We are a research group running stroke therapy studies with electrical muscle stimulation. We need a powered elbow orthosis, worn on the outer side of the right arm, that bends and straightens a weak elbow.

1. Quantity: five a year, for our own experiments.
2. Drive: 6.3 N m continuous at the elbow and at least 300 deg/s. It must lift a relaxed forearm with 1 kg in the hand.
3. Travel: from within 5 degrees of straight to at least 105 degrees of flexion. The therapist sets a mechanical limit at each end without tools, in steps of 20 degrees or finer. These limits must hold if the controller fails, and no setting may let the elbow pass straight.
4. With power off, the therapist must be able to move the arm by hand.
5. Measurement: elbow angle, and the force on the forearm up to at least 40 N. The drive's full torque must not damage the force measurement.
6. Fit: girths of about 360 mm near the shoulder, 295 mm above the elbow, 300 mm below it and 240 mm above the wrist. Forearm length adjusts by at least 25 mm without tools; upper arm length by as much, tools allowed.
7. It stands out no more than 75 mm from the skin and weighs no more than 930 g.
8. Supply: 24 V, 66 W continuous. Supply, controller and stimulator stay on the desk, and their cables must unplug from the orthosis.
9. It presses our stimulation electrodes on the skin: 40 x 32 mm below the elbow, 40 x 15 mm at the wrist. No metal may touch the skin. Pads come off for washing. Indoor use.
10. Parts and outside work: 6,000 dollars a unit, with no budget for tooling.

Our workshop has a lathe, a mill and filament printers. Nearby firms do casting, moulding, sheet cutting and bending, powder printing, heat treatment, plating, sewing and circuit boards.

# The design

**What the elbow asks for**

I start with the arm held level, the worst pose for gravity. A forearm and hand of 1.8 kg centred 175 mm from the elbow need 3.1 N m. One kilogram in the hand at 330 mm adds 3.2 N m. That uses up the 6.3 N m before the orthosis has lifted its own forearm link, so I also want a short-time reserve.

At 300 deg/s and 6.3 N m the elbow takes 33 W. Gear losses push the motor higher. A 24 V brushless motor giving 52.7 mN m at 10,200 rpm delivers 56 W, and at 85% efficiency draws about 66 W, right at the supply limit.

Dividing its speed by 178.5 gives 343 deg/s. Torque is 0.0527 x 178.5 = 9.4 N m without losses. I allow 71% for a three-stage planetary gearhead and 95% for one more gear pair, which leaves 6.3 N m. At 4.15 A instead of 2.8 A the drive gives 9.4 N m for seconds. I size the load path for that.

**Keeping the drive close to the arm**

The simplest layout puts the motor on the elbow axis. Gearhead, motor and encoder are 41 + 36 + 12 = 89 mm long, so they break the 75 mm limit before there is any hinge. A belt from a parallel motor has the same problem. I therefore lay the motor along the upper arm and turn the corner with gears.

A worm would turn it compactly, but its friction works against moving the arm by hand. I choose a straight bevel pair, 12 and 42 teeth of module 1.25, after a bought 51:1 gearhead. With 3.5:1 behind it, the gearhead gives only 0.0527 x 51 x 0.71 = 1.9 N m. The wheel is 53 mm across and fits a casing 64 mm wide. The drive's highest point is 65.5 mm from the elbow pad's skin face.

At peak the teeth carry 9.4 / 0.0229 = 410 N. Both gears are 42CrMo4 with induction-hardened teeth. For five sets a year I mill each gap with a ball cutter, so the roots are round and no gear tooling is needed.

**Closing the tooth force in metal**

A printed casing could hold the bearings, but it would creep and let the mesh open. One milled 6061 mount holds the gearhead and all three ball bearings instead. The pinion runs between two of them, so the gearhead's shaft is spared the teeth's side load. The third holds the output shaft above the wheel; a bronze bush in the upper hinge plate holds it below. A 0.2 mm shim under the wheel is exchanged to set the backlash.

The casing then carries no gear load, so it can be filament-printed ABS without a machined face. The motor's case stands free above it and sheds its heat to the air.

Torque passes through 3 mm dowels. Two drive the output shaft from the wheel: 9.4 / (2 x 0.0085) = 553 N each, 78 MPa in shear. Four more drive the outer hinge plate. Pins only share load in close holes, so mating pieces are clamped and reamed together. The price is that they stay together as numbered sets.

**A hinge with limits set by finger**

Two 2 mm plates of 7075 straddle the 3 mm upper plate. An acetal washer 0.4 mm thick lies in each 0.5 mm gap, so metal doesn't rub on metal.

Software limits alone fail with the controller. I put a hardened 3 mm pin at each end of travel, in notches 15 degrees apart at 24 mm radius. Lobes on the upper plate meet the pins. A tab pulls each pin 3 mm outward into a track, along which it slides to another notch. Flexion sets from 45 to 120 degrees, extension from 0 to 75. The tracks themselves end at 130 and 0, so a pin left between notches still stops the elbow there. At peak torque a pin carries 9.4 / 0.024 = 392 N, or 28 MPa in double shear.

**Measuring force, and surviving it**

Motor current would be the free force sensor, but gearhead friction hides too much of the torque. I cut the forearm link and bridge it with a 10 kg beam load cell between two milled 7075 brackets.

The forearm link is turned in by 12 degrees to follow the arm, so the middle of the forearm cuff is only 95 mm from the axis. A 5 kg cell reads to 49 N, and a cut-off there would leave 49 x 0.095 = 4.7 N m if that cuff bears everything. The 10 kg cell reads less finely, but to 98 N. At peak the drive can load it with 9.4 / 0.095 = 99 N. So the controller drops the torque at 80 N, and a mechanical stop backs it up: a tongue on one bracket stands between two round-point screws in the other. Each screw is set to touch under a 10 kg weight, at the end of the cell's range.

A 500-count encoder on the motor serves speed control. A hollow potentiometer on the output shaft gives the elbow's absolute angle at power-up.

**Reaching four cuffs**

Each link has a 20 x 3 mm aluminium bar in a nylon slider. The forearm bar locks by a push button at 10 mm steps over 30 mm, and 47 mm of it stay in the slider when it is fully out. The upper bar has the same travel but is held by two screws, because the casing covers the place for a button.

Screws in bare nylon would loosen under the elbow's moment. An arm on the link bracket therefore runs into the forearm slider and ends in an 11 mm peg, 39 mm from the screws. With the wrist cuff fully out, 44 N acts 146 mm beyond the screws and puts about 165 N on the peg. The screws clamp through metal sleeves.

Sliders, shells and hinge cover are powder-printed PA12. Their curved wings and undercuts would need costly moulds; at five a year printing wins outright. Plates and bars are flat so that they can be laser-cut. Most of the milling is on the mount, the brackets and the gears, which serves the cost aim.

Foam pads peel off for washing: each cuff's pad sits on two hook patches of 24 x 7 mm, and the elbow pad on a liner of hook tape. Two elastic wraps press on the electrodes.

**Leads, assembly and service**

Motor, feedback, force and angle circuits end in four keyed connectors behind the casing. Their leads are tied to a shelf, except the angle sensor's, and a P-clip takes the pull of the desk cables. Its loop has a latch that opens by hand, since a plain P-clip would free them only with its nut off. The load cell's lead hangs in a loop behind the elbow to allow for travel.

I build the hinge first, with brackets and load cell, then add the upper rail and casing. Wheel and shim follow, then mount, pinion and gearmotor as one unit. The mesh is tried before the covers close. The forearm rail, pads and straps come last. Three screws open the gear cover, and four the gearhead cap, once the P-clip's nut is off one of them.

**Check against the request**

- Five a year: met; no piece needs a mould or die.
- Torque: not shown. The shaft's 6.34 N m is under 1% above the need, on my assumed efficiencies; they must be measured, and a shortfall calls for a stronger motor. The cut-off allows 6.3 N m at the worst place too: if the forearm cuff bears everything, 80 N leaves 80 x 0.095 = 7.6 N m.
- Speed: 343 deg/s on the motor's figures, but open at the gearhead. Even 300 deg/s means 8,925 rpm at the gearhead's input, more than many of this size allow continuously, so that limit is to be checked, and a gearhead chosen that bears it.
- Forearm and 1 kg: lifted within the peak rating. The link's own weight brings the need to about 6.7 N m. Even if the forearm cuff bears everything, that is 6.7 / 0.095 = 71 N, under the 80 N cut-off. A long level hold is still within the motor's rating, since at rest it has no gear friction to overcome: 6.7 / 178.5 = 0.038 N m, against 0.0527. The same windings then carry the current all the time, so their heat is to be tested.
- Travel: met. The controller stops 3 degrees short of each limit, so 3 to 117 degrees under power. The soft cuffs begin to touch at about 117.
- Limits: 15 degree steps without tools, met. Holding them at full speed if the controller fails: missed. There is no buffer or slip clutch; I estimate 36 N m for a full-speed run into a pin, to be tested, and the load path is sized for 9.4 N m. A slip clutch between wheel and shaft, set just above 9.4 N m, must keep the motor's momentum off the pin and the gears; its size and its room under the wheel have to be worked out. It doesn't soften the forearm's own jolt into the cuffs, which is to be tested on a dummy arm first.
- Never past straight: missed by a hair. A pin has 0.05 mm of play each way in its notch, which at 24 mm radius lets the elbow 0.1 degrees past 0. The last notch and the track's end must move to 1 degree of flexion.
- Moving by hand: no brake and no worm, but friction through 178.5:1 is to be tested.
- Force: met, up to the cut-off at 80 N. Full torque puts 99 N on a 98 N cell, so sparing it isn't shown: the overload stop's share is to be tested, and it doesn't guard the cell sideways. The cell's strength that way has to be worked out, and a side stop added if it falls short. The force acts 70 mm beside the cell, so it must be calibrated under that twist.
- Angle: met; the potentiometer turns one to one with the hinge.
- Girths and both length adjustments: met, with pads 358, 295, 302 and 239 mm round inside, and 30 mm each. Reaching the upper screws means peeling off the biceps pad.
- Projection: met by the hard parts, 65.5 mm; missed by the load cell's slack lead, which loops out to about 80 mm from the skin behind the arm, and further as the elbow straightens. A coiled lead, which draws itself in, must take its place; its stretch over the full travel has to be worked out.
- Mass: missed. The pieces add up to about 1,068 g, 138 g over. The metal load path is what I pay for there. Plates, bars, brackets, mount and casing weigh only about 290 g together by their volumes, so they can't spare the 138 g and the clutch's weight. A lighter gearmotor than this one of 380 g must bring most of it; whether one with the same torque and speed can be bought has to be checked.
- Supply: open. At the requested torque and speed the motor takes 33 / 0.67 / 0.85 = 58 W; whether the driver's losses fit in the other 8 W has to be worked out. At its full 343 deg/s it takes all 66 W, and driver losses go over that, so the controller must cap the power. The short peak of 4.15 A can draw 100 W for seconds, which the supply must allow; I have yet to ask you whether it does.
- Unplugging: met. The P-clip's latch and the four connectors open by hand.
- Electrodes: met, 40 x 32 mm under a 41 mm wide wrap and 40 x 15 mm under a 16 mm one. Washing: met, all five pads peel off.
- No metal on skin: met as drawn. Some metal is bare between the pads, such as the tip of the hinge plate, which stands 6 mm behind their faces. The overload stop's lugs reach in as far as the elbow pad's face, but beside the forearm's curve, about 8 mm clear of the skin; that is to be tried on the wearer.
- Cost: not costed; parts and outside work must be priced against the 6,000 dollars. The bought gearmotor, printed housings and flat plates serve it; the matched sets work against it.

The slip clutch, the coiled lead, the lighter gearmotor and the moved notch aren't in the model that follows yet. All four must be in it before its release.

design.py (build123d, millimetres) builds the pieces and their assembly, and ends with product, the parts list, where each made piece names the folder of its shop programs. Its other words: bodies: what moves as one, the first standing still; joins: how the copies of a body hold; joints: a tree, each at 0 in the pose drawn; after: joints that move first; holds_by: the pair that keeps a setting, or hand, or load; flexible: thin and springy; stops: copies that meet at the end of a range; couples: gears, screws, belts and cables; springs: their two ends; cables: drawn only; order: each copy with the way it comes from, and how far; show: about six seconds of the product at work; stands: false if it is held, hung or bolted down; mounted: what a wall, door or bench holds; in_place: wound, tied or threaded where it sits; carries: the load of its use; yearly: how many are made in a year; spec: the ratings, loads, sizes and flows of such a product; drives: what moves each axis; tools: tool points with their payload; unit: two parts of one bought reducer or screw; tolerances: datums, sizes and fits that matter, by piece. Part 1 of 3:

FILE: design.py
"""Powered elbow orthosis: a telescopic elbow brace with a brushless drive, a bevel stage and a load cell in the forearm link."""

import math
from collections import namedtuple

from build123d import *


# Each link has its origin on the elbow axis, and z points outward from the middle of the hinge.
# Upper arm: y toward the shoulder, x forward. Forearm: x toward the wrist, y up.
ELBOW_HEIGHT = 82.7
LEAN = 17
FLEXION = 77
FLEXION_LEAST, FLEXION_MOST = 30, 120  # where the stops are set
KINK = 13  # the hinge's nose points below the forearm
TOE = 12  # the load cell's channel in the hinge bracket turns the forearm link in, to follow the arm's taper
LINK_DROP = 13  # the forearm bar runs below the elbow axis

M3_CLEAR, M4_CLEAR, M5_CLEAR = 3.4, 4.5, 5.5
LEAD_IN, PRESS = 0.3, 0.03
DOWEL_D, DOWEL_L, DOWEL_IN_NYLON = 3, 10, 2.95
# Where a screw passes through nylon, a flanged sleeve takes its clamp force down to the metal
SLEEVE_BORE, SLEEVE_D, SLEEVE_L, SLEEVE_PRESS, SLEEVE_FLANGE_D, SLEEVE_FLANGE_T = 4.3, 6, 4, 0.1, 8.5, 0.8

# Motor, gearhead and encoder
MOTOR_AXIS = 33
MOTOR_D, MOTOR_L, MOTOR_BAND = 40, 36, 4.5
MOTOR_TORQUE, MOTOR_RPM, RATED_AMPS, PEAK_AMPS = 0.0527, 10200, 2.8, 4.15
GEARHEAD_D, GEARHEAD_L, GEARHEAD_BAND, GEARHEAD_RATIO = 32, 41, 7, 51
GEARHEAD_FACE = 44  # from the elbow axis
GEARHEAD_PILOT_D, GEARHEAD_PILOT_L, GEARHEAD_PCD = 21, 2, 26  # 32 mm gearhead flange, four M3
GEARHEAD_SHAFT_D, GEARHEAD_SHAFT_L, GEARHEAD_FLAT, GEARHEAD_FLAT_L = 6, 21, 2.5, 12
EFFICIENCY = 0.71 * 0.95  # gearhead and bevel pair
ENCODER_W, ENCODER_NOSE, ENCODER_BASE, ENCODER_H, ENCODER_PLUG = 30, 26, 4.5, 12, 17
MOTOR_START = GEARHEAD_FACE + GEARHEAD_L
ENCODER_START = MOTOR_START + MOTOR_L

# Straight bevel pair, stub teeth with full round roots
MODULE, PRESSURE_ANGLE, FACE_WIDTH, BACKLASH = 1.25, 20, 7, 0.12
Gear = namedtuple("Gear", "teeth mate addendum flank_depth thicker")  # the last three in modules
PINION = Gear(12, 42, 1.1, 0.55, 0.15)
WHEEL = Gear(42, 12, 0.55, 0.9, -0.15)
BEVEL_RATIO = WHEEL.teeth / PINION.teeth
CONE_DISTANCE = MODULE * math.hypot(PINION.teeth, WHEEL.teeth) / 2
PINION_TOE, PINION_HUB, PINION_SCREW = 19.5, 28.5, 32  # toe, hub and set screw from the cones' apex
PINION_COLLAR_D, PINION_NECK_D, PINION_HUB_D = 8, 12, 15
PINION_FLATS = 14  # across the hub's twelve flats, by which each gap is indexed
PINION_BORE_END = GEARHEAD_FACE - GEARHEAD_SHAFT_L - 0.5
PINION_KEY_FROM = GEARHEAD_FACE - GEARHEAD_SHAFT_L + GEARHEAD_FLAT_L - 0.5  # from here on the bore is a D, on the gearhead shaft's flat
PINION_KEY_TO, PINION_UNDERCUT_D = PINION_BORE_END + 3.5, 6.2  # the undercut takes the broach's chips and the shaft's tip
PINION_KEY_PLAY, PINION_PILOT_D, PINION_SCREW_D, PINION_SCREW_L = 0.02, 5, 4, 4
WHEEL_D, WHEEL_RECESS_D, WHEEL_BORE, WHEEL_WEB, WHEEL_PCD = 53, 39, 10, 2.5, 17
WHEEL_HOLE_D, WHEEL_HOLE_PCD, WHEEL_FILLET, WHEEL_PIN_L = 6, 31, 0.8, 6
WHEEL_BACK = 11.5  # from the cones' apex
WHEEL_SEAT, SHIM_T = MOTOR_AXIS - WHEEL_BACK, 0.2

# Bearings. The pinion runs between two; the output shaft runs in the third and in the hinge's bush.
BEARING_W, JOURNAL_PRESS, JOURNAL_PLAY, SEAT_PRESS = 5, 0.008, 0.01, 0.015  # journals are m5 or g6, seats N7 or H7
SHAFT_BEARING = (8, 10.6, 11, 16)  # 688: bore, inner ring, outer ring's bore, outside
PINION_BEARING = (12, 14.9, 15.3, 21)  # 6801
NOSE_BEARING = (6, 8.2, 8.6, 13)  # 686
SHAFT_SEAT_D, NOSE_SEAT_D = SHAFT_BEARING[3] - SEAT_PRESS, NOSE_BEARING[3] - SEAT_PRESS
SHAFT_BEARING_AT, NOSE_BEARING_AT, PINION_FLOAT = 34, 12.5, 0.1
PINION_BEARING_AT = GEARHEAD_FACE - GEARHEAD_PILOT_L - PINION_FLOAT - BEARING_W  # the gearhead's pilot shuts it in

# Output shaft, in one piece with the brace's pivot
SHAFT_TIP, SHAFT_JOURNAL_END, SHAFT_BODY_D, SHAFT_NECK_D, SHAFT_NECK_FILLET = 47.5, 42, 9.98, 10, 1.5
SHAFT_FLANGE_D, SHAFT_FLANGE_T, SHAFT_THREAD, SHAFT_DRILL = 24, 3.5, 14, 32
SHAFT_FLANGE_TOP = WHEEL_SEAT - SHIM_T
CLIP_GROOVE_D, CLIP_D, CLIP_T = 6, 12, 0.7  # DIN 6799
# One screw clamps the inner plate, the pivot sleeve and the outer plate against the hub's flange; all three sit on the spigot
HUB_FLANGE_D, HUB_FLANGE_T, SPIGOT_D, SPIGOT_PLAY, SPIGOT_SHORT = 24, 3.5, 10, 0.02, 0.2
PIVOT_SCREW_D, PIVOT_SCREW_L, PIVOT_HEAD_D, PIVOT_HEAD_T = 6, 12, 14.5, 2
DRIVE_PIN_D, DRIVE_PIN_L, DRIVE_PIN_R = 3, 5, 8.5
BUSH_BORE, BUSH_PLAY, BUSH_D, BUSH_PRESS = 13, 0.06, 16, 0.05
THRUST_D, THRUST_T = 40, 0.4

# Gearhead mount: an upright for the gearhead, a bridge over the wheel, and a foot that stands on the upper hinge plate
MOUNT_W, MOUNT_FRONT, MOUNT_CORNER = 27, 35, 3.5
UPRIGHT_UNDER, UPRIGHT_TOP = MOTOR_AXIS - MOUNT_W / 2, MOTOR_AXIS + MOUNT_W / 2
BRIDGE_UNDER, BRIDGE_TOP, BRIDGE_RELIEF, BRIDGE_STEP = 29, SHAFT_BEARING_AT + BEARING_W, 32.5, 9.5
RIB_W, RIB_FROM, RIB_UNDER, RIB_TOP = 13, 12, 25, 41.5  # round the nose bearing
WINDOW_W, WINDOW_CORNER, WINDOW_FROM = 19, 3, NOSE_BEARING_AT + BEARING_W
PINION_PASSAGE_D, NOSE_RELIEF_D, NOSE_RELIEF_L, SHAFT_LIP_D = 18.5, 10, 1, 13.5
FOOT_W, FOOT_HEEL, HEEL_TOP, MOUNT_THREAD, MOUNT_DRILL = 22, 51, 9.5, 10.5, 12.5
MOUNT_SCREWS = [(-6, 40), (6, 40)]
MOUNT_DOWELS = [(-6.5, 47.5), (6.5, 47.5)]
BEARING_CAP_SCREWS, BEARING_CAP_T, BEARING_CAP_SCREW_D = [(-10.8, 0), (10.8, 0)], 5, 2.5

# Casing
CASE_R, CASE_BACK, CASE_FLOOR, CASE_WALL, CASE_RIM = 32, 10, 3, 2.5, 44.4
CASE_SEAM, CASE_END, CAP_SPLIT, SEAM_GAP = 34, 74, 20, 0.3
CAP_CROWN, CAP_SEAT, CAP_GROOVE_D, CAP_RIDGE_W = 52, 23, 7.4, 16
CRADLE_D = GEARHEAD_D + 0.8  # the casing only guards the gears, and stays clear of the gearhead
CAP_SCREWS = [(x, y) for x in (-28, 28) for y in (45, 65)]
COVER_RIM, COVER_DOME_R, COVER_DOME, COVER_BOSS_TOP = 3, 27, 51.5, 50.5
COVER_SCREW_R, COVER_BOSS_D = 30.7, 7.6
RIDGE_W, RIDGE_TOP, RIDGE_END = 20, 55.5, -9.5
TAIL_W, TAIL_END, TAIL_T = 54, 131, 4
TAIL_SCREW = 127  # holds the tail on the slider, under the encoder

# Connector block behind the casing: one keyed crimp housing for each circuit
Housing = namedtuple("Housing", "x z width height")
POWER, FEEDBACK, FORCE, ANGLE = Housing(-55, 16, 10, 6), Housing(-40.2, 16, 13, 6), Housing(-48.6, 25, 9, 6), Housing(-37.3, 25, 7, 6)
PANEL_AT, PANEL_T, SHELF_T, HOUSING_L, HOUSING_BACK, HOUSING_PLAY = 30, 2, 2, 17, 7, 0.3  # the housings snap behind a step of PANEL_T
BLOCK_T, BLOCK_RIM, BARB_ROOM = 10, 3, 0.75
P_CLIP_D, P_CLIP_W, P_CLIP_T, P_CLIP_LEG, P_CLIP_HOLE, P_CLIP_SCREW, P_CLIP_END = 8, 10, 1.2, 2.6, 4.4, 12, 17  # clamps the four cables from the desk
TIE_AT, TIE_W, TIE_T, BUNDLE_W, BUNDLE_H = (-36.5, 79), 2.5, 1, 5, 3

# Angle sensor under the cover's ridge
BOARD_W, BOARD_FROM, BOARD_TO, BOARD_T, BOARD_SEAT = 28, -7, 19, 1, BRIDGE_TOP + BEARING_CAP_T
BOARD_HOLE, BOARD_SHAFT_HOLE = 3.2, 4.8  # the board floats 0.35 each way: the shaft centres it before its screws are tightened
POT_W, POT_L, POT_T, POT_ROTOR_D, POT_BORE, POT_FLAT = 11, 11, 2.1, 7, 4, 1.5
POT_FLAT_L = 4
HEADER_AT, HEADER_SIZE = 16, (5, 4.2, 2.9)

# Brace hinge
HINGE_GAP, PLATE_T, BAR_T = 4, 2, 3
BUSH_L = BAR_T  # pressed in flush
DIAL_R, NOSE_L, NOSE_W, NOSE_CORNER, NOSE_BULGE = 30.5, 66, 36, 9, 3
NOSE_SCREWS = [(51, -10), (51, 10)]
NOSE_PINS, NOSE_PIN_L = [(44, -13), (44, 13)], 8  # dowels through both plates and the bracket
NOSE_DIMPLES = [(59.5, 12.5), (64, -4.5)]
HINGE_COVER_R, HINGE_COVER_T, NOSE_PAD_T, NOSE_PAD_FROM = 33, 2.5, 1.5, 41.5
DISC_R, LOBE_R, LOBE_ANGLE, NECK_W = 21.5, 29, 63, FOOT_W  # the upper plate's lobes meet the stop pins
ELBOW_PAD_R, ELBOW_PAD_L, ELBOW_PAD_T, LINER_T = 38, 60, 4, PIVOT_HEAD_T

# Range stops. A spring holds each pin in a notch of both plates; pulled outward by its tab, it runs along a closed track to another notch.
# The tracks end at 0 and 130 degrees, so a pin that is left between two notches still stops the elbow there
INDEX_R, INDEX_STEP, STOP_STROKE, GATE_PLAY = 24, 15, 3, 0.1
FLEXION_STOPS, EXTENSION_STOPS, FLEXION_END = range(45, 121, INDEX_STEP), range(0, 76, INDEX_STEP), 130
STOP_PIN_D, STOP_PIN_L, STOP_HEAD_D, STOP_HEAD_T, STOP_HEAD_SEAT = 3, 12, 4.5, 1, 4.1  # heights from the outer plate's face
GATE_W, TRACK_R = STOP_PIN_D + GATE_PLAY, INDEX_R + STOP_STROKE - GATE_PLAY / 2
STOP_TAB_W, STOP_TAB_FROM, STOP_TAB_HEEL, STOP_TAB_END, STOP_TAB_TOP = 8, 12.3, 26.7, 38, 5.6
CARRIER_R, CARRIER_FLOOR, CARRIER_CHEEK, CARRIER_POST, CARRIER_PLAY = 29.8, 1.2, 1.5, 1.7, 0.2
CARRIER_W = STOP_TAB_W + 2 * (CARRIER_PLAY + CARRIER_CHEEK)
STOP_SPRING_WIRE, STOP_SPRING_D, STOP_SPRING_COILS, STOP_SPRING_FREE, STOP_SPRING_FITTED, STOP_SPRING_SEAT = 0.3, 3, 5, 6.9, 5.6, 13.4
STOP_SPRING_AXIS = CARRIER_FLOOR + CARRIER_PLAY + STOP_SPRING_D / 2
PLATE_FACE = HINGE_GAP / 2 + PLATE_T

# Load cell and its brackets
CELL_L, CELL_W, CELL_PITCH = 55.25, 12.7, 40  # 10 kg beam cell, two M5
CELL_X, CELL_TOP, CELL_Z = 39, -52, 12  # its first screw
CELL_LEAD, BOOT_D, BOOT_L = 3.5, 7, 11  # the lead leaves under the top face, through a tapered boot
BRACKET_T, BRACKET_FILLET = 4, 3
HINGE_FOOT, LINK_FOOT = (29, 48), (71, 87)
HINGE_BRACKET_TOP, HINGE_BRACKET_END, HINGE_BRACKET_SKIRT = 7, 67, -49.5
LIP_W, LIP_H, CHANNEL_W = 2, 1.5, CELL_W + 0.05  # each foot straddles the cell, so that it can't swivel on its screw
FOOT_UNDER, FOOT_TOP, FOOT_REACH = CELL_TOP - LIP_H, CELL_TOP + BRACKET_T, CELL_W / 2 + LIP_W
# Overload stop behind the brackets: the link's tongue stands between two round-point set screws. Its faces are tilted to aim at the line about which
# brackets and cell twist, so that the gaps close at about the same force wherever it acts. Each screw is run in to touch under a weight of 10 kg
OVERLOAD_AT, OVERLOAD_TILT, OVERLOAD_GAP = (62, -38.5, -0.5), 30, 0.025  # on the link
OVERLOAD_SCREW_L, OVERLOAD_POINT_R = 6, 2
LUG_X, LUG_W, LUG_T, LUG_SLOT, LUG_BACK = 59, 7, 3.5, 7.5, -10
LUG_TOP = OVERLOAD_AT[1] + LUG_SLOT / 2 + LUG_T  # the lower lug reaches down to the bracket's edge
TONGUE_T, TONGUE_TIP, TONGUE_ROOT, BEVEL_TIP = 3.5, 59.5, 67, 0.5  # the bevels run out at the root, round a cone whose point stands BEVEL_TIP past the plate
TONGUE_H = TONGUE_T / math.cos(math.radians(OVERLOAD_TILT)) + BRACKET_T * math.tan(math.radians(OVERLOAD_TILT))
# The link bracket's arm reaches into the slider, over the bar. A peg at its end takes the elbow's moment, 39 mm from the screws
ARM_FROM, ARM_ROOT_W, ARM_W, ARM_TOP, ARM_PLAY = 77.5, 20, 13, 4.5, 0.2
PEG_AT, PEG_D, PEG_TOP, PEG_PLAY = 121, 11, 6.4, 0.05

# Sliders and telescopic bars: x along the bar, from the elbow axis
Slider = namedtuple("Slider", "start end wing small_wing nose screws seat")  # nose: half the width of its tip; seat: where the seat of the tongue that is screwed to it ends
UPPER_SLIDER = Slider(33, 133, (57, 100), (106, 126), 4, 57, 61.5)
FOREARM_SLIDER = Slider(75, 167, (91, 132), (140, 163), 9, 82, 90)
SLIDER_W, SLIDER_SADDLE, SLIDER_CORNER = 30, 6.5, 3
SLIDER_SCREW_PITCH, SLIDER_SCREW_SEAT = 12, ARM_TOP + SLEEVE_L
BAR_W, BAR_PLAY, BAR_STEP = 20, 0.5, 10
UPPER_BAR, FOREARM_BAR = (72, 194), (100, 228)
# The upper hinge plate runs right through its slider; the upper bar lies on it, and two screws join them metal to metal
BAR_SCREWS, SHANK_W, SHANK_END, SHANK_SLOTS, SHANK_SLOT_W = [97, TAIL_SCREW], 20.3, 132.5, [(64, 91), (103, 121)], 11
BAR_IN, BAR_OUT = 10, 20  # travel from the drawn setting
# A dowel in a notch of the forearm bar ends its travel at the first and last lock hole. Fully out, the bar's edge still bears in the channel at both ends of the notch
BAR_STOP, BAR_STOP_UNDER = (129, -9), -5.5
BUTTON_AT, BUTTON_D, BUTTON_T, BUTTON_TOP, BUTTON_STROKE = 141, 15, 2, 12.5, 4
STEM_D, STEM_TIP_D, COLLAR_D, COLLAR_L, LOCK_HOLE, LOCK_SLOT = 4, 3, 6.6, 2.6, 7, 4.6
SPRING_WIRE, SPRING_D, SPRING_COILS, SPRING_FREE, SPRING_SEAT = 0.5, 6.5, 3, 9.3, 3.2
SPRING_FITTED = BUTTON_TOP - BUTTON_T - SPRING_SEAT
CHANNEL_ROOF = (BAR_T + BAR_PLAY) / 2

# Cuffs: the pad's outer radius and its ends, the strap's middle, how far round the hook tab reaches, the shell's half width
Cuff = namedtuple("Cuff", "radius start end strap tab_reach wing on_slider scallop")  # scallop: how far the pad's edge is drawn back in the crook of the elbow
TOP_CUFF = Cuff(62, 143, 213, 174, 56, 19, False, 0)
BICEPS_CUFF = Cuff(52, 55, 120, 85.5, 90, 28, True, 14)
FOREARM_CUFF = Cuff(53, 88, 144, 111.5, 72, 28, True, 5.5)
WRIST_CUFF = Cuff(43, 183, 229, 208.5, 76, 17, False, 0)
PAD_FACE, PAD_T, PAD_SEAM, SHELL_T = -5, 5, 3, 2
PATCH_L, PATCH_W, PATCH_T, PATCH_AT = 24, 7, 1, 12.5  # hook tape on both sides of each shell's middle, clear of its screws
PATCH_SIDES = (Pos(), Rot(0, 180, 0))
SHELL_L, SHELL_SCREW_PITCH, SHELL_SCREW_SEAT = 41, 24, BAR_T / 2 - 6  # the screws end flush with the bar
STRAP_W, STRAP_T, STRAP_GAP, STRAP_TAIL, TAB_W, TAB_START = 35, 1, 0.05, 34, 25, -4
RING_D, RING_SPAN = 5, 10.5
BICEPS_RING, BICEPS_LAP, BICEPS_TAB_RUN = -55, 20, 13  # this ring lies in front, so that the strap closes short of the casing
WRAP_T = 1
ELBOW_WRAP, WRIST_WRAP = (55, 96), (220, 236)  # closed elastic bands that press the stimulator's electrodes on
Electrode = namedtuple("Electrode", "cuff wrap width angle lead_side")  # round the limb from the top; its lead leaves at one edge of the wrap
ELBOW_ELECTRODE, WRIST_ELECTRODE = Electrode(FOREARM_CUFF, ELBOW_WRAP, 32, 125, -1), Electrode(WRIST_CUFF, WRIST_WRAP, 15, 175, 1)
ELECTRODE_L, ELECTRODE_T = 40, 1.5
PIN_PLUG_D, PIN_PLUG_L = 6.5, 36


def polar(radius, degrees, centre=(0, 0)):
    return (centre[0] + radius * math.cos(math.radians(degrees)), centre[1] + radius * math.sin(math.radians(degrees)))


COVER_SCREWS = [polar(COVER_SCREW_R, a) for a in (35, 145, 270)]
GEARHEAD_SCREWS = [polar(GEARHEAD_PCD / 2, a) for a in (45, 135, 225, 315)]
WHEEL_SCREWS = [polar(WHEEL_PCD / 2, a) for a in (45, 135, 225, 315)]
WHEEL_PINS = [polar(WHEEL_PCD / 2, a) for a in (90, 270)]
WHEEL_HOLES = [polar(WHEEL_HOLE_PCD / 2, 22.5 + 45 * k) for k in range(8)]
DRIVE_PINS = [polar(DRIVE_PIN_R, a) for a in (45, 135, 225, 315)]
TONGUE_SCREWS = [(side * SLIDER_SCREW_PITCH / 2, UPPER_SLIDER.screws) for side in (-1, 1)]
LINK_SCREWS = [(FOREARM_SLIDER.screws, side * SLIDER_SCREW_PITCH / 2 - LINK_DROP) for side in (-1, 1)]
HOUSINGS = (POWER, FEEDBACK, FORCE, ANGLE)
LOW = (Align.CENTER, Align.CENTER, Align.MIN)
HIGH = (Align.CENTER, Align.CENTER, Align.MAX)
TOED = Pos(CELL_X, 0, CELL_Z) * Rot(0, TOE, 0) * Pos(-CELL_X, 0, -CELL_Z)  # the forearm link, as the hinge bracket sees it


def flexion_index(flexion):
    """Where on the dial a pin stops the elbow from bending further."""
    return 180 + KINK - flexion - LOBE_ANGLE


def extension_index(flexion):
    return 180 + KINK - flexion + LOBE_ANGLE


INDEX_ANGLES = [flexion_index(f) for f in FLEXION_STOPS] + [extension_index(f) for f in EXTENSION_STOPS]
STOP_ANGLES = [flexion_index(FLEXION_MOST), extension_index(FLEXION_LEAST)]
TRACKS = [(flexion_index(FLEXION_END), flexion_index(FLEXION_STOPS[0])), (extension_index(EXTENSION_STOPS[-1]), extension_index(EXTENSION_STOPS[0]))]


def at_height(points, z):
    return [(x, y, z) for x, y in points]


def across_y(y):
    """A sketch plane square to the upper arm, with x forward and z outward; it extrudes toward the elbow."""
    return Plane.XZ.offset(-y)


def half_section(points):
    """The section of a round piece, from (radius, z) corners."""
    with BuildSketch(Plane.XZ) as section:
        with BuildLine():
            Polyline(points, close=True)
        make_face()
    return section.sketch


def rounded_outline(corners):
    """A flat outline from (x, y, corner radius)."""
    with BuildSketch() as outline:
        with BuildLine():
            Polyline([c[:2] for c in corners], close=True)
        make_face()
        for x, y, radius in corners:
            if radius:
                fillet(outline.vertices().sort_by_distance((x, y, 0))[0], radius)
    face = outline.sketch.face()
    return face if face.normal_at().Z > 0 else -face


# ---------------------------------------------------------------- casing


def keyhole(radius, end, z):
    """Round about the elbow axis, and straight up the arm."""
    with BuildSketch(Plane.XY.offset(z)) as outline:
        with BuildLine():
            Polyline((radius, 0), (radius, end), (-radius, end), (-radius, 0))
            ThreePointArc((-radius, 0), (0, -radius), (radius, 0))
        make_face()
    return outline.sketch


def foot_outline(play=0):
    """The gearhead mount's foot, or with play the window through which it passes."""
    with BuildSketch() as outline:
        with Locations((0, (MOUNT_FRONT + FOOT_HEEL) / 2)):
            RectangleRounded(FOOT_W + 2 * play, FOOT_HEEL - MOUNT_FRONT + 2 * play, MOUNT_CORNER + play)
    return outline.sketch


def make_casing_base():
    floor = CASE_BACK + CASE_FLOOR
    inside = CASE_R - CASE_WALL
    with BuildPart() as base:
        extrude(keyhole(CASE_R, CASE_END, CASE_BACK), CAP_SPLIT - CASE_BACK)
        extrude(keyhole(CASE_R, CASE_SEAM, CASE_BACK), CASE_RIM - CASE_BACK)
        extrude(keyhole(inside, CASE_SEAM - CASE_WALL, floor), CASE_RIM, mode=Mode.SUBTRACT)
        with Locations((0, (CASE_SEAM + CASE_END - CASE_WALL) / 2, floor)):
            Box(2 * inside, CASE_END - CASE_WALL - CASE_SEAM, CAP_SPLIT, align=LOW, mode=Mode.SUBTRACT)
        with Locations((CASE_R, -2, CASE_BACK)):  # seam line and lug on the front wall
            Box(0.7, 0.7, 18, rotation=(0, 0, 45), align=LOW, mode=Mode.SUBTRACT)
        with Locations((CASE_R, 10.5, CASE_BACK)):
            Cylinder(1.6, 2.5, align=LOW)
        # Gap in the wall and window in the floor for the gearhead mount, the bosses that hold the casing on the brace, and the cradle
        with Locations((0, CASE_SEAM, floor)):
            Box(CRADLE_D, 3 * CASE_WALL, CASE_RIM, align=LOW, mode=Mode.SUBTRACT)
        extrude(foot_outline(0.3), floor, mode=Mode.SUBTRACT)
        with Locations(at_height(TONGUE_SCREWS, CASE_BACK)):
            Cylinder(4.6, 6.4, align=LOW)
            Cylinder(2.5, 6.4, align=LOW, mode=Mode.SUBTRACT)
        with BuildSketch(across_y(CASE_END)):
            with Locations((0, MOTOR_AXIS)):
                Circle(CRADLE_D / 2)
        extrude(amount=CASE_WALL, mode=Mode.SUBTRACT)
        # A collar round the shaft's flange keeps the grease in
        with Locations((0, 0, CASE_BACK)):
            Cylinder(SHAFT_FLANGE_D / 2 + 2.1, WHEEL_SEAT - 1 - CASE_BACK, align=LOW)
            Cylinder(SHAFT_FLANGE_D / 2 + 0.5, WHEEL_SEAT, align=LOW, mode=Mode.SUBTRACT)
        # Bosses for the cover's inserts and the cap's screws
        with Locations(at_height(COVER_SCREWS, CASE_BACK)):
            Cylinder(COVER_BOSS_D / 2, CASE_RIM - CASE_BACK, align=LOW)
        with Locations(at_height(COVER_SCREWS, CASE_RIM)):
            Cylinder(2, 7, align=HIGH, mode=Mode.SUBTRACT)
        with Locations((0, 0, WHEEL_SEAT - 2)):  # room round the wheel
            Cylinder(WHEEL_D / 2 + 1.5, 12, align=LOW, mode=Mode.SUBTRACT)
        with Locations((0, 0, WHEEL_SEAT + 10)):
            Cone(WHEEL_D / 2 + 1.5, WHEEL_D / 2, 2, align=LOW, mode=Mode.SUBTRACT)
        with Locations(at_height(CAP_SCREWS, CASE_BACK)):
            Box(7.6, 9, CAP_SPLIT - CASE_BACK, align=LOW)
            Cylinder(M3_CLEAR / 2, CAP_SPLIT, align=LOW, mode=Mode.SUBTRACT)
        with BuildSketch(Plane.XY.offset(CASE_BACK)):
            with Locations(CAP_SCREWS):
                RegularPolygon(2.85, 6, major_radius=False, rotation=30)
        extrude(amount=3, mode=Mode.SUBTRACT)
        # Tail, hollowed under the motor
        tail = rounded_outline([(-TAIL_W / 2, CASE_END, 0), (TAIL_W / 2, CASE_END, 0), (TAIL_W / 2, TAIL_END, 1.5), (-TAIL_W / 2, TAIL_END, 1.5)])
        extrude(tail.moved(Pos(0, 0, CASE_BACK)), TAIL_T)
        with BuildSketch(across_y(ENCODER_START + 0.5)):
            with Locations((0, MOTOR_AXIS)):
                Circle(MOTOR_D / 2 + 0.6)
        extrude(amount=MOTOR_L + 1.5, mode=Mode.SUBTRACT)
        with Locations((0, TAIL_SCREW, CASE_BACK)):
            Cylinder(M3_CLEAR / 2, TAIL_T, align=LOW, mode=Mode.SUBTRACT)
        # The connector block, and a shelf to which the leads are tied
        root, edge, top = 1 - CASE_R, POWER.x - POWER.width / 2 - BLOCK_RIM, FORCE.z + FORCE.height / 2 + BLOCK_RIM
        shelf = rounded_outline([(root, PANEL_AT, 0), (root, CASE_END, 0), (-TAIL_W / 2, CASE_END, 0), (-TAIL_W / 2, TIE_AT[1] + 5, 0), (TIE_AT[0] - 6, TIE_AT[1] + 5, 3),
                                 (TIE_AT[0] - 6, PANEL_AT + 20, 6), (edge, PANEL_AT, 0)])
        extrude(shelf.moved(Pos(0, 0, CASE_BACK)), SHELF_T)
        with Locations([(TIE_AT[0] + side * (BUNDLE_W / 2 + 0.75), TIE_AT[1], CASE_BACK) for side in (-1, 1)]):
            Box(1.5, TIE_W + 0.7, SHELF_T, align=LOW, mode=Mode.SUBTRACT)
        with BuildSketch(across_y(PANEL_AT)):
            add(rounded_outline([(root, CASE_BACK, 0), (root, top, 0), (edge + 7, top, 3), (edge, top - 9.5, 3), (edge, CASE_BACK, 0)]))
            for housing in HOUSINGS:
                with Locations((housing.x, housing.z)):
                    Rectangle(housing.width + HOUSING_PLAY, housing.height + HOUSING_PLAY, mode=Mode.SUBTRACT)
        extrude(amount=BLOCK_T)
        with BuildSketch(across_y(PANEL_AT - PANEL_T)):  # grooves for the housings' barbs
            for housing in HOUSINGS:
                with Locations((housing.x, housing.z)):
                    Rectangle(housing.width + 2 * BARB_ROOM, 2 + 2 * HOUSING_PLAY)
        extrude(amount=BLOCK_T - PANEL_T, mode=Mode.SUBTRACT)
    return base.part


def arch(half_width, crown, y):
    """The cap's section: upright legs under an elliptic crown."""
    with BuildSketch(across_y(y)) as section:
        with Locations((0, MOTOR_AXIS)):
            Ellipse(half_width, crown - MOTOR_AXIS)
            Rectangle(3 * half_width, crown, align=(Align.CENTER, Align.MAX), mode=Mode.SUBTRACT)
            Rectangle(2 * half_width, MOTOR_AXIS - CAP_SPLIT, align=(Align.CENTER, Align.MAX))
    return section.sketch


def make_gearhead_cap():
    length = CASE_END - CASE_SEAM - SEAM_GAP
    with BuildPart() as cap:
        extrude(arch(CASE_R, CAP_CROWN, CASE_END), length)
        with BuildSketch(across_y(CASE_END)):
            with Locations((0, RIDGE_TOP)):
                RectangleRounded(CAP_RIDGE_W, 10, 3.5, align=(Align.CENTER, Align.MAX))
        extrude(amount=length)
        extrude(arch(CASE_R - CASE_WALL, CAP_CROWN - CASE_WALL, CASE_END - CASE_WALL), length, mode=Mode.SUBTRACT)
        # Walls round the four screw grooves
        with BuildPart(mode=Mode.PRIVATE) as columns:
            with Locations(at_height(CAP_SCREWS, CAP_SPLIT)):
                Cylinder(CAP_GROOVE_D / 2 + 2, CAP_CROWN, align=LOW)
            with Locations(at_height([(x, y) for x, y in CAP_SCREWS if y > CASE_END - 10], CAP_SPLIT)):
                Box(CAP_GROOVE_D + 4, 10, CAP_CROWN, align=(Align.CENTER, Align.MIN, Align.MIN))
            extrude(arch(CASE_R - 1, CAP_CROWN - 1, CASE_END), length, mode=Mode.INTERSECT)
        add(columns.part)
        with Locations(at_height(CAP_SCREWS, CAP_SEAT)):
            Cylinder(M3_CLEAR / 2, CAP_SEAT, align=HIGH, mode=Mode.SUBTRACT)
        with BuildSketch(Plane.XY.offset(CAP_SEAT)):
            for x, y in CAP_SCREWS:
                with Locations((x + math.copysign(3, x), y)):
                    SlotCenterToCenter(6, CAP_GROOVE_D)
        extrude(amount=CAP_CROWN, mode=Mode.SUBTRACT)
        # The end wall's saddle over the gearhead, and the tunnel for the angle sensor's lead
        with BuildSketch(across_y(CASE_END)):
            with Locations((0, MOTOR_AXIS)):
                Circle(CRADLE_D / 2)
                Rectangle(CRADLE_D, GEARHEAD_D, align=(Align.CENTER, Align.MAX))
            with Locations((0, RIDGE_TOP - 2)):
                RectangleRounded(8, 8, 2, align=(Align.CENTER, Align.MAX))
        extrude(amount=length, mode=Mode.SUBTRACT)
        with Locations((0, CASE_SEAM + SEAM_GAP, RIDGE_TOP)):  # notch in the ridge, in which the lead shows
            Box(7, 4, 6, mode=Mode.SUBTRACT)
    return cap.part


def make_gear_cover():
    rim_top = CASE_RIM + COVER_RIM
    roof = COVER_DOME - CASE_WALL
    with BuildPart() as cover:
        extrude(keyhole(COVER_DOME_R, CASE_SEAM, CASE_RIM), COVER_DOME - CASE_RIM)
        fillet([e for e in cover.edges().group_by(Axis.Z)[-1] if e.center().Y < CASE_SEAM - 1], 5)
        extrude(keyhole(CASE_R, CASE_SEAM, CASE_RIM), COVER_RIM)
        fillet([e for e in cover.faces().filter_by(Plane.XY).sort_by_distance((CASE_R, 0, rim_top + 1))[0].edges() if abs(e.center().X) > CASE_R - 0.1 or e.center().Y < 0.1 - CASE_R], 2)
        with BuildSketch(across_y(CASE_SEAM)):
            with Locations((0, RIDGE_TOP)):
                RectangleRounded(RIDGE_W, 10, 3.5, align=(Align.CENTER, Align.MAX))
        extrude(amount=CASE_SEAM - RIDGE_END)
        fillet([e for e in cover.edges() if abs(e.center().Y - RIDGE_END) < 0.01 and e.center().Z > COVER_DOME + 0.1], 1.2)
        extrude(keyhole(COVER_DOME_R - 4, CASE_SEAM, CASE_RIM), roof - CASE_RIM, mode=Mode.SUBTRACT)
        # Spigot that centres the cover in the base
        with BuildSketch(Plane.XY.offset(CASE_RIM)):
            Circle(CASE_R - CASE_WALL - 0.15)
            Circle(CASE_R - CASE_WALL - 2.15, mode=Mode.SUBTRACT)
            with Locations((0, 10)):
                Rectangle(2 * CASE_R, CASE_R, align=(Align.CENTER, Align.MIN), mode=Mode.SUBTRACT)
            with Locations(COVER_SCREWS):
                Circle(COVER_BOSS_D / 2 + 0.3, mode=Mode.SUBTRACT)
        extrude(amount=-2)
        # Three counterbored screw bosses; the lowest is tied to the dome by a web
        with Locations((0, -COVER_SCREW_R, CASE_RIM)):
            Box(COVER_BOSS_D + 1, COVER_SCREW_R - COVER_DOME_R + 3, COVER_BOSS_TOP - CASE_RIM, align=(Align.CENTER, Align.MIN, Align.MIN))
        with Locations(at_height(COVER_SCREWS, CASE_RIM)):
            Cylinder(COVER_BOSS_D / 2 + 0.5, COVER_BOSS_TOP - CASE_RIM, align=LOW)
            Cylinder(M3_CLEAR / 2, COVER_RIM, align=LOW, mode=Mode.SUBTRACT)
        with Locations(at_height(COVER_SCREWS, rim_top)):
            Cylinder(3, COVER_DOME, align=LOW, mode=Mode.SUBTRACT)
        with BuildSketch(across_y(CASE_SEAM)):  # the ridge is hollow over the angle sensor and its lead
            with Locations((0, RIDGE_TOP - 2)):
                RectangleRounded(RIDGE_W - 2 * CASE_WALL, 8, 2, align=(Align.CENTER, Align.MAX))
        extrude(amount=CASE_SEAM - RIDGE_END - CASE_WALL, mode=Mode.SUBTRACT)
    return cover.part


def pinion_window():
    with BuildSketch() as window:
        with Locations((0, WINDOW_FROM)):
            RectangleRounded(WINDOW_W, MOUNT_FRONT - WINDOW_FROM, WINDOW_CORNER, align=(Align.CENTER, Align.MIN))
    return window.sketch


def make_gearhead_mount():
    """Holds the gearhead and all three ball bearings, so that the tooth forces close in metal."""
    foot, seat, nose_seat, passage = BAR_T / 2, PINION_BEARING[3] / 2, NOSE_SEAT_D / 2, MOUNT_FRONT - WINDOW_CORNER
    along_motor = Plane((0, 0, MOTOR_AXIS), x_dir=(1, 0, 0), z_dir=(0, 1, 0))
    with BuildPart() as mount:
        extrude(keyhole(MOUNT_W / 2, MOUNT_FRONT, BRIDGE_UNDER), BRIDGE_TOP - BRIDGE_UNDER)
        with Locations((0, BRIDGE_STEP, BRIDGE_RELIEF)):
            Box(2 * MOUNT_W, MOUNT_W, BEARING_W, align=(Align.CENTER, Align.MAX, Align.MAX), mode=Mode.SUBTRACT)
        with Locations((0, RIB_FROM, RIB_UNDER)):
            Box(RIB_W, WINDOW_FROM - RIB_FROM, RIB_TOP - RIB_UNDER, align=(Align.CENTER, Align.MIN, Align.MIN))
        extrude(pinion_window(), UPRIGHT_TOP, mode=Mode.SUBTRACT)
        with Locations((0, MOUNT_FRONT, UPRIGHT_UNDER)):
            Box(MOUNT_W, GEARHEAD_FACE - MOUNT_FRONT, UPRIGHT_TOP - UPRIGHT_UNDER, align=(Align.CENTER, Align.MIN, Align.MIN))
        extrude(foot_outline().moved(Pos(0, 0, foot)), UPRIGHT_UNDER - foot)
        with Locations((0, GEARHEAD_FACE, HEEL_TOP)):
            Box(MOUNT_W, MOUNT_W, MOUNT_W, align=(Align.CENTER, Align.MIN, Align.MIN), mode=Mode.SUBTRACT)
        # One stepped bore: the gearhead's pilot and the pinion's bearing share a seat, in line with the nose bearing's
        with BuildPart(mode=Mode.PRIVATE) as bore:
            revolve(half_section([(0, GEARHEAD_FACE), (seat + LEAD_IN, GEARHEAD_FACE), (seat, GEARHEAD_FACE - LEAD_IN), (seat, PINION_BEARING_AT), (PINION_PASSAGE_D / 2, PINION_BEARING_AT),
                                  (PINION_PASSAGE_D / 2, passage), (nose_seat + LEAD_IN, passage), (nose_seat + LEAD_IN, WINDOW_FROM), (nose_seat, WINDOW_FROM - LEAD_IN), (nose_seat, NOSE_BEARING_AT),
                                  (NOSE_RELIEF_D / 2, NOSE_BEARING_AT), (NOSE_RELIEF_D / 2, NOSE_BEARING_AT - NOSE_RELIEF_L), (0, NOSE_BEARING_AT - NOSE_RELIEF_L)]), Axis.Z)
            with Locations(at_height(GEARHEAD_SCREWS, MOUNT_FRONT)):
                Cylinder(M3_CLEAR / 2, GEARHEAD_FACE - MOUNT_FRONT, align=LOW)
        add(along_motor * bore.part, mode=Mode.SUBTRACT)
        # The output shaft's seat, and the threads for its cap
        Cylinder(SHAFT_LIP_D / 2, BRIDGE_TOP, align=LOW, mode=Mode.SUBTRACT)
        with Locations((0, 0, BRIDGE_TOP)):
            Cylinder(SHAFT_SEAT_D / 2, BEARING_W, align=HIGH, mode=Mode.SUBTRACT)
            Cone(SHAFT_SEAT_D / 2, SHAFT_SEAT_D / 2 + LEAD_IN, LEAD_IN, align=HIGH, mode=Mode.SUBTRACT)
        with Locations(BEARING_CAP_SCREWS):
            Cylinder(BEARING_CAP_SCREW_D / 2, BRIDGE_TOP, align=LOW, mode=Mode.SUBTRACT)
        with Locations(at_height(MOUNT_SCREWS, foot)):
            Cylinder(2, MOUNT_THREAD, align=LOW, mode=Mode.SUBTRACT)
            Cylinder(1.65, MOUNT_DRILL, align=LOW, mode=Mode.SUBTRACT)
        with Locations(MOUNT_DOWELS):
            Cylinder((DOWEL_D - PRESS) / 2, HEEL_TOP, align=LOW, mode=Mode.SUBTRACT)
    return mount.part


def make_bearing_cap():
    """Holds the shaft bearing's outer ring down, and carries the sensor board."""
    with BuildPart() as cap:
        with BuildSketch():
            Circle(SHAFT_BEARING[3] / 2 + 0.5)
            SlotOverall(BOARD_W, 7)
            Circle(CLIP_D / 2 + 0.75, mode=Mode.SUBTRACT)
            with Locations(BEARING_CAP_SCREWS):
                Circle(BEARING_CAP_SCREW_D / 2 + 0.2, mode=Mode.SUBTRACT)
        extrude(amount=BEARING_CAP_T)
    return cap.part


# ---------------------------------------------------------------- bevel stage


def pitch_cone(gear):
    return math.atan2(gear.teeth, gear.mate)


def tip_cone(gear):
    return pitch_cone(gear) + math.atan(gear.addendum * MODULE / CONE_DISTANCE)


def gap_plane(gear, distance):
    """Square to the pitch line of the gap on +x, at that distance from the apex; its y points out of the gap."""
    along = Vector(math.sin(pitch_cone(gear)), 0, math.cos(pitch_cone(gear)))
    return Plane(along * distance, x_dir=(0, -1, 0), z_dir=along)


def flank_points(gear, count=11):
    """One flank of a gap in the heel's section, from the root's arc to over the tip: a spherical involute, and radial under the base cone."""
    pitch = pitch_cone(gear)
    base = math.asin(math.sin(pitch) * math.cos(math.radians(PRESSURE_ANGLE)))

    def involute(cone):
        return 0 if cone <= base else math.acos(math.cos(cone) / math.cos(base)) / math.sin(base) - math.acos(math.tan(base) / math.tan(cone))

    gap = (MODULE * (math.pi / 2 - gear.thicker) + BACKLASH / 2) / (MODULE * gear.teeth)
    low, high = (pitch + math.atan(h * MODULE / CONE_DISTANCE) for h in (-gear.flank_depth, gear.addendum + 0.25))
    plane, points = gap_plane(gear, CONE_DISTANCE), []
    for k in range(count):
        cone = low + (high - low) * (k / (count - 1)) ** 1.5
        turn = gap + involute(cone) - involute(pitch)
        ray = Vector(math.sin(cone) * math.cos(turn), -math.sin(cone) * math.sin(turn), math.cos(cone))
        point = plane.to_local_coords(ray * (CONE_DISTANCE / ray.dot(plane.z_dir)))
        points.append((point.X, point.Y))
    return points


def root_arc(gear):
    """Height of the centre, and radius, of the round root that joins both flanks in the heel's section."""
    (x0, y0), (x1, y1) = flank_points(gear, 41)[:2]
    rise = x0 * (x1 - x0) / (y1 - y0)
    return y0 + rise, math.hypot(x0, rise)


def tooth_gap(gear):
    centre, radius = root_arc(gear)
    sections = []
    for distance in (CONE_DISTANCE - FACE_WIDTH - 1.5, CONE_DISTANCE + 1.5):
        size = distance / CONE_DISTANCE
        right = [(x * size, y * size) for x, y in flank_points(gear)]
        left = [(-x, y) for x, y in right]
        with BuildSketch(gap_plane(gear, distance)) as section:
            with BuildLine():
                Spline(right)
                Line(right[-1], left[-1])
                Spline(left[::-1])
                ThreePointArc(left[0], (0, (centre - radius) * size), right[0])
            make_face()
        sections.append(section.sketch)
    with BuildPart() as gap:
        loft(sections, ruled=True)
    return gap.part


def pinion_section():
    """z from the cones' apex."""
    pitch, tip = pitch_cone(PINION), tip_cone(PINION)
    reach = CONE_DISTANCE / math.cos(tip - pitch)
    heel_r, heel_z = reach * math.sin(tip), reach * math.cos(tip)
    nose, collar, neck, hub, journal = (d / 2 for d in (NOSE_BEARING[0] - JOURNAL_PLAY, PINION_COLLAR_D, PINION_NECK_D, PINION_HUB_D, PINION_BEARING[0] + JOURNAL_PRESS))
    start, shoulder, end = NOSE_BEARING_AT, WINDOW_FROM + PINION_FLOAT, PINION_BEARING_AT + BEARING_W - 0.2
    return [(nose - LEAD_IN, start), (nose, start + LEAD_IN), (nose, shoulder), (collar, shoulder), (collar, PINION_TOE), (PINION_TOE * math.tan(tip), PINION_TOE), (heel_r, heel_z),
            (neck, heel_z + (heel_r - neck) * math.tan(pitch)), (neck, PINION_HUB), (hub, PINION_HUB), (hub, PINION_BEARING_AT), (journal, PINION_BEARING_AT), (journal, end - LEAD_IN), (journal - LEAD_IN, end)]


def pinion_key():
    """The bore's D, with its flat toward +x."""
    with BuildSketch() as key:
        Circle(GEARHEAD_SHAFT_D / 2)
        with Locations((GEARHEAD_FLAT + PINION_KEY_PLAY, 0)):
            Rectangle(GEARHEAD_SHAFT_D, GEARHEAD_SHAFT_D, align=(Align.MIN, Align.CENTER), mode=Mode.SUBTRACT)
    return key.sketch


def make_bevel_pinion():
    """Its D bore takes the torque from the gearhead shaft's flat; a set screw on the same flat takes out the play."""
    section, bore, pilot, undercut, gap = pinion_section(), GEARHEAD_SHAFT_D / 2, PINION_PILOT_D / 2, PINION_UNDERCUT_D / 2, tooth_gap(PINION)
    start, end, floor = section[0][1], section[-1][1], PINION_BORE_END - 0.5
    with BuildPart() as pinion:
        revolve(half_section([(0, start), *section, (bore + LEAD_IN, end), (bore, end - LEAD_IN), (bore, PINION_KEY_FROM + 0.2), (pilot, PINION_KEY_FROM), (pilot, PINION_KEY_TO),
                              (undercut, PINION_KEY_TO), (undercut, PINION_BORE_END), (pilot, PINION_BORE_END), (pilot, floor), (0, floor - 0.9)]), Axis.Z)
        extrude(pinion_key().moved(Pos(0, 0, PINION_KEY_TO)), end - PINION_KEY_TO, mode=Mode.SUBTRACT)
        with PolarLocations(0, PINION.teeth):
            add(gap, mode=Mode.SUBTRACT)
        with BuildSketch(Plane.XY.offset(PINION_HUB)):
            Circle(PINION_HUB_D)
            RegularPolygon(PINION_FLATS / 2, PINION.teeth, major_radius=False, rotation=180 / PINION.teeth, mode=Mode.SUBTRACT)
        extrude(amount=PINION_BEARING_AT - PINION_HUB, mode=Mode.SUBTRACT)
        with Locations((0, 0, PINION_SCREW)):
            Cylinder(PINION_SCREW_D / 2, PINION_HUB_D, rotation=(0, 90, 0), align=LOW, mode=Mode.SUBTRACT)
    return pinion.part


def wheel_section():
    """z from the cones' apex."""
    slope, recess, rim, bore = 1 / math.tan(tip_cone(WHEEL)), WHEEL_RECESS_D / 2, WHEEL_D / 2, WHEEL_BORE / 2
    web = WHEEL_BACK - WHEEL_WEB
    return [(bore, web), (recess, web), (recess, recess * slope), (rim, rim * slope), (rim, WHEEL_BACK - LEAD_IN), (rim - LEAD_IN, WHEEL_BACK), (bore + 0.5, WHEEL_BACK), (bore, WHEEL_BACK - 0.5)]


def make_bevel_wheel():
    gap = tooth_gap(WHEEL)
    with BuildPart() as wheel:
        revolve(half_section(wheel_section()), Axis.Z)
        fillet(wheel.edges().filter_by(lambda e: e.geom_type == GeomType.CIRCLE and abs(e.radius - WHEEL_RECESS_D / 2) < 0.01).sort_by(Axis.Z)[-1], WHEEL_FILLET)
        with PolarLocations(0, WHEEL.teeth):
            add(gap, mode=Mode.SUBTRACT)
        with Locations(WHEEL_SCREWS):
            Cylinder(M3_CLEAR / 2, WHEEL_BACK, align=LOW, mode=Mode.SUBTRACT)
        with Locations(WHEEL_PINS):
            Cylinder(DRIVE_PIN_D / 2, WHEEL_BACK, align=LOW, mode=Mode.SUBTRACT)
        with Locations(WHEEL_HOLES):
            Cylinder(WHEEL_HOLE_D / 2, WHEEL_BACK, align=LOW, mode=Mode.SUBTRACT)
    return wheel.part

def shaft_section():
    """Spigot, hub flange, neck, wheel flange, body, journal and the potentiometer's tip."""
    pivot, hub, neck, flange, body, journal, tip = (d / 2 for d in (SPIGOT_D - SPIGOT_PLAY, HUB_FLANGE_D, SHAFT_NECK_D, SHAFT_FLANGE_D, SHAFT_BODY_D, SHAFT_BEARING[0] - JOURNAL_PLAY, POT_BORE - 0.04))
    end, hub_top, under = SPIGOT_SHORT - PLATE_FACE, PLATE_FACE + HUB_FLANGE_T, SHAFT_FLANGE_TOP - SHAFT_FLANGE_T
    return [(pivot - LEAD_IN, end), (pivot, end + LEAD_IN), (pivot, PLATE_FACE), (hub, PLATE_FACE), (hub, hub_top), (neck, hub_top), (neck, under), (flange, under), (flange, SHAFT_FLANGE_TOP),
            (body, SHAFT_FLANGE_TOP), (body, SHAFT_BEARING_AT), (journal, SHAFT_BEARING_AT), (journal, SHAFT_JOURNAL_END - 0.5), (journal - 0.5, SHAFT_JOURNAL_END), (tip, SHAFT_JOURNAL_END),
            (tip, SHAFT_TIP - LEAD_IN), (tip - LEAD_IN, SHAFT_TIP)]


def make_output_shaft():
    """Takes the wheel's torque by two pins in one flange, and turns the outer hinge plate by four pins in the other."""
    section = shaft_section()
    end = section[0][1]
    with BuildPart() as shaft:
        revolve(half_section([(0, end), *section, (0, SHAFT_TIP)]), Axis.Z)
        fillet([e for e in shaft.edges().filter_by(GeomType.CIRCLE) if abs(e.radius - SHAFT_NECK_D / 2) < 0.001], SHAFT_NECK_FILLET)
        with BuildSketch(Plane.XY.offset(BRIDGE_TOP)):  # the clip's groove
            Circle(SHAFT_BEARING[0])
            Circle(CLIP_GROOVE_D / 2, mode=Mode.SUBTRACT)
        extrude(amount=CLIP_T + 0.05, mode=Mode.SUBTRACT)
        with Locations((POT_FLAT - 0.02, 0, SHAFT_TIP)):  # the flat that turns the potentiometer
            Box(POT_BORE, 2 * POT_BORE, POT_FLAT_L, align=(Align.MIN, Align.CENTER, Align.MAX), mode=Mode.SUBTRACT)
        with Locations((0, 0, end)):
            Cylinder(PIVOT_SCREW_D / 2, SHAFT_THREAD, align=LOW, mode=Mode.SUBTRACT)
            Cylinder(PIVOT_SCREW_D / 2 - 0.5, SHAFT_DRILL, align=LOW, mode=Mode.SUBTRACT)  # the tap's hole runs on, for lightness
        with Locations(at_height(WHEEL_SCREWS, SHAFT_FLANGE_TOP)):
            Cylinder(1.5, SHAFT_FLANGE_T, align=HIGH, mode=Mode.SUBTRACT)
        with Locations(at_height(WHEEL_PINS, SHAFT_FLANGE_TOP)):
            Cylinder((DRIVE_PIN_D - PRESS) / 2, SHAFT_FLANGE_T, align=HIGH, mode=Mode.SUBTRACT)
        with Locations(at_height(DRIVE_PINS, PLATE_FACE)):
            Cylinder((DRIVE_PIN_D - PRESS) / 2, HUB_FLANGE_T, align=LOW, mode=Mode.SUBTRACT)
    return shaft.part


def make_mesh_shim():
    """Lies under the wheel. It is cut from the thickness of stock that sets the backlash."""
    with BuildPart() as shim:
        with BuildSketch():
            Circle(SHAFT_FLANGE_D / 2)
            Circle(WHEEL_BORE / 2 + 0.2, mode=Mode.SUBTRACT)
            with Locations(WHEEL_SCREWS + WHEEL_PINS):
                Circle(M3_CLEAR / 2, mode=Mode.SUBTRACT)
        extrude(amount=SHIM_T)
    return shim.part


def make_sensor_board():
    """Its parts face +z."""
    with BuildPart() as board:
        with BuildSketch():
            with Locations((0, (BOARD_FROM + BOARD_TO) / 2)):
                Rectangle(BOARD_W, BOARD_TO - BOARD_FROM)
            Circle(BOARD_SHAFT_HOLE / 2, mode=Mode.SUBTRACT)
            with Locations(BEARING_CAP_SCREWS):
                Circle(BOARD_HOLE / 2, mode=Mode.SUBTRACT)
        extrude(amount=BOARD_T)
    return board.part


# ---------------------------------------------------------------- brace hinge


def teardrop(radius, length, width=NOSE_W):
    """The dial with its nose along +x."""
    corner = (length - NOSE_BULGE, width / 2)
    tangent = polar(radius, math.degrees(math.atan2(corner[1], corner[0]) + math.acos(radius / math.hypot(*corner))))
    with BuildSketch() as outline:
        with BuildLine():
            ThreePointArc((corner[0], -corner[1]), (length, 0), corner)
            Line(corner, tangent)
            ThreePointArc(tangent, (-radius, 0), (tangent[0], -tangent[1]))
            Line((tangent[0], -tangent[1]), (corner[0], -corner[1]))
        make_face()
        fillet(outline.vertices().group_by(Axis.X)[-1], NOSE_CORNER)
    return outline.sketch


def stop_gates():
    """The two stop pins' tracks, each with its notches toward the axis."""
    with BuildSketch() as gates:
        for first, last in TRACKS:
            SlotArc(CenterArc((0, 0), TRACK_R, first, last - first, mode=Mode.PRIVATE), GATE_W)
        with Locations([Location(polar(INDEX_R + GATE_PLAY / 2, a), a) for a in INDEX_ANGLES]):
            Circle(GATE_W / 2)
            Rectangle(STOP_STROKE - GATE_PLAY, GATE_W, align=(Align.MIN, Align.CENTER))
    return gates.sketch


def hinge_plate_blank():
    with BuildPart() as plate:
        extrude(teardrop(DIAL_R, NOSE_L), PLATE_T)
        Hole(SPIGOT_D / 2)
        with Locations(NOSE_PINS):
            Hole(DOWEL_D / 2)
        extrude(stop_gates(), PLATE_T, mode=Mode.SUBTRACT)
        with Locations((NOSE_SCREWS[0][0], 0)):  # lightening hole
            Hole(5)
    return plate.part


def make_upper_hinge_plate():
    neck, shank = UPPER_SLIDER.screws, UPPER_SLIDER.seat - 0.5
    side = [(NECK_W / 2, 0, 0), (NECK_W / 2, neck, 0), (SHANK_W / 2, shank, 0), (SHANK_W / 2, SHANK_END, 5)]
    stem = rounded_outline(side + [(-x, y, radius) for x, y, radius in side[::-1]])
    with BuildPart() as plate:
        with BuildSketch() as outline:
            Circle(LOBE_R)
            for side in (-1, 1):  # the lobes' edges lie against the stop pins
                with Locations(Rot(0, 0, 90 - side * LOBE_ANGLE) * Pos(0, side * STOP_PIN_D / 2)):
                    Rectangle(2 * LOBE_R, 2 * LOBE_R, align=(Align.MIN, Align.MAX if side > 0 else Align.MIN), mode=Mode.SUBTRACT)
            Rectangle(2 * LOBE_R, LOBE_R, align=(Align.CENTER, Align.MAX), mode=Mode.SUBTRACT)
            Circle(DISC_R)
            add(stem)
            fillet([v for v in outline.vertices() if abs(math.hypot(v.X, v.Y) - LOBE_R) < 0.01 and abs(v.X) < NECK_W], 3)
            fillet([v for v in outline.vertices() if abs(math.hypot(v.X, v.Y) - DISC_R) < 0.01 and v.Y > 1], 1)
            Circle(BUSH_D / 2, mode=Mode.SUBTRACT)
            with Locations(MOUNT_SCREWS + TONGUE_SCREWS + [(0, y) for y in BAR_SCREWS]):
                Circle(M4_CLEAR / 2, mode=Mode.SUBTRACT)
            with Locations(MOUNT_DOWELS):
                Circle(DOWEL_D / 2, mode=Mode.SUBTRACT)
            for start, end in SHANK_SLOTS:
                with Locations((0, (start + end) / 2)):
                    SlotOverall(end - start, SHANK_SLOT_W, rotation=90, mode=Mode.SUBTRACT)
        extrude(amount=BAR_T)
    return plate.part


def make_outer_hinge_plate():
    blank = hinge_plate_blank()
    with BuildPart() as plate:
        add(blank)
        with Locations(DRIVE_PINS):
            Hole(DRIVE_PIN_D / 2)
        with Locations(NOSE_SCREWS):
            Hole(M4_CLEAR / 2)
    return plate.part


def make_inner_hinge_plate():
    """Tapped for the nose's screws, which end flush with it on the arm's side."""
    blank = hinge_plate_blank()
    with BuildPart() as plate:
        add(blank)
        with Locations(NOSE_SCREWS):
            Hole(2)
        with PolarLocations(15, 8):  # lightening holes
            Hole(4)
    return plate.part


def make_hinge_bush():
    bore, outside = BUSH_BORE / 2, (BUSH_D + BUSH_PRESS) / 2
    with BuildPart() as bush:
        revolve(half_section([(bore, 0), (outside, 0), (outside, BUSH_L - LEAD_IN), (outside - LEAD_IN, BUSH_L), (bore + LEAD_IN, BUSH_L), (bore, BUSH_L - LEAD_IN)]), Axis.Z)
    return bush.part


def make_pivot_sleeve():
    """Spaces the two plates under the pivot screw, and is the journal that runs in the bush."""
    bore, outside = SPIGOT_D / 2, (BUSH_BORE - BUSH_PLAY) / 2
    with BuildPart() as sleeve:
        revolve(half_section([(bore, 0), (outside, 0), (outside, HINGE_GAP - LEAD_IN), (outside - LEAD_IN, HINGE_GAP), (bore + LEAD_IN, HINGE_GAP), (bore, HINGE_GAP - LEAD_IN)]), Axis.Z)
    return sleeve.part


def make_thrust_washer():
    """One lies on each side of the upper plate."""
    with BuildPart() as washer:
        with BuildSketch():
            Circle(THRUST_D / 2)
            Circle(BUSH_BORE / 2 + 0.15, mode=Mode.SUBTRACT)
        extrude(amount=THRUST_T)
    return washer.part


def screw_sleeve_section():
    body, flange, under = (SLEEVE_D + SLEEVE_PRESS) / 2, SLEEVE_FLANGE_D / 2, SLEEVE_L - SLEEVE_FLANGE_T
    return [(body - 0.2, 0), (body, 0.4), (body, under), (flange, under), (flange, SLEEVE_L)]


def make_screw_sleeve():
    with BuildPart() as sleeve:
        revolve(half_section([(SLEEVE_BORE / 2, 0), *screw_sleeve_section(), (SLEEVE_BORE / 2, SLEEVE_L)]), Axis.Z)
    return sleeve.part


def sleeve_seat():
    """The stepped hole for a sleeve that stands on z = 0."""
    with BuildPart() as seat:
        Cylinder(SLEEVE_D / 2, SLEEVE_L, align=LOW)
        with Locations((0, 0, SLEEVE_L - SLEEVE_FLANGE_T)):
            Cylinder(SLEEVE_FLANGE_D / 2 + 0.2, SLEEVE_L, align=LOW)
    return seat.part


def carrier_windows():
    """What the two carriers sweep. Their springs press them against the rim that is left."""
    with BuildSketch() as windows:
        for first, last in TRACKS:
            Polygon((0, 0), polar(2 * CARRIER_R, first), polar(2 * CARRIER_R, last), align=None)
            with Locations([Rot(0, 0, a) for a in (first, last)]):
                Rectangle(2 * CARRIER_R, CARRIER_W + 1, align=(Align.MIN, Align.CENTER))
        Circle(CARRIER_R + CARRIER_PLAY, mode=Mode.INTERSECT)
    return windows.sketch
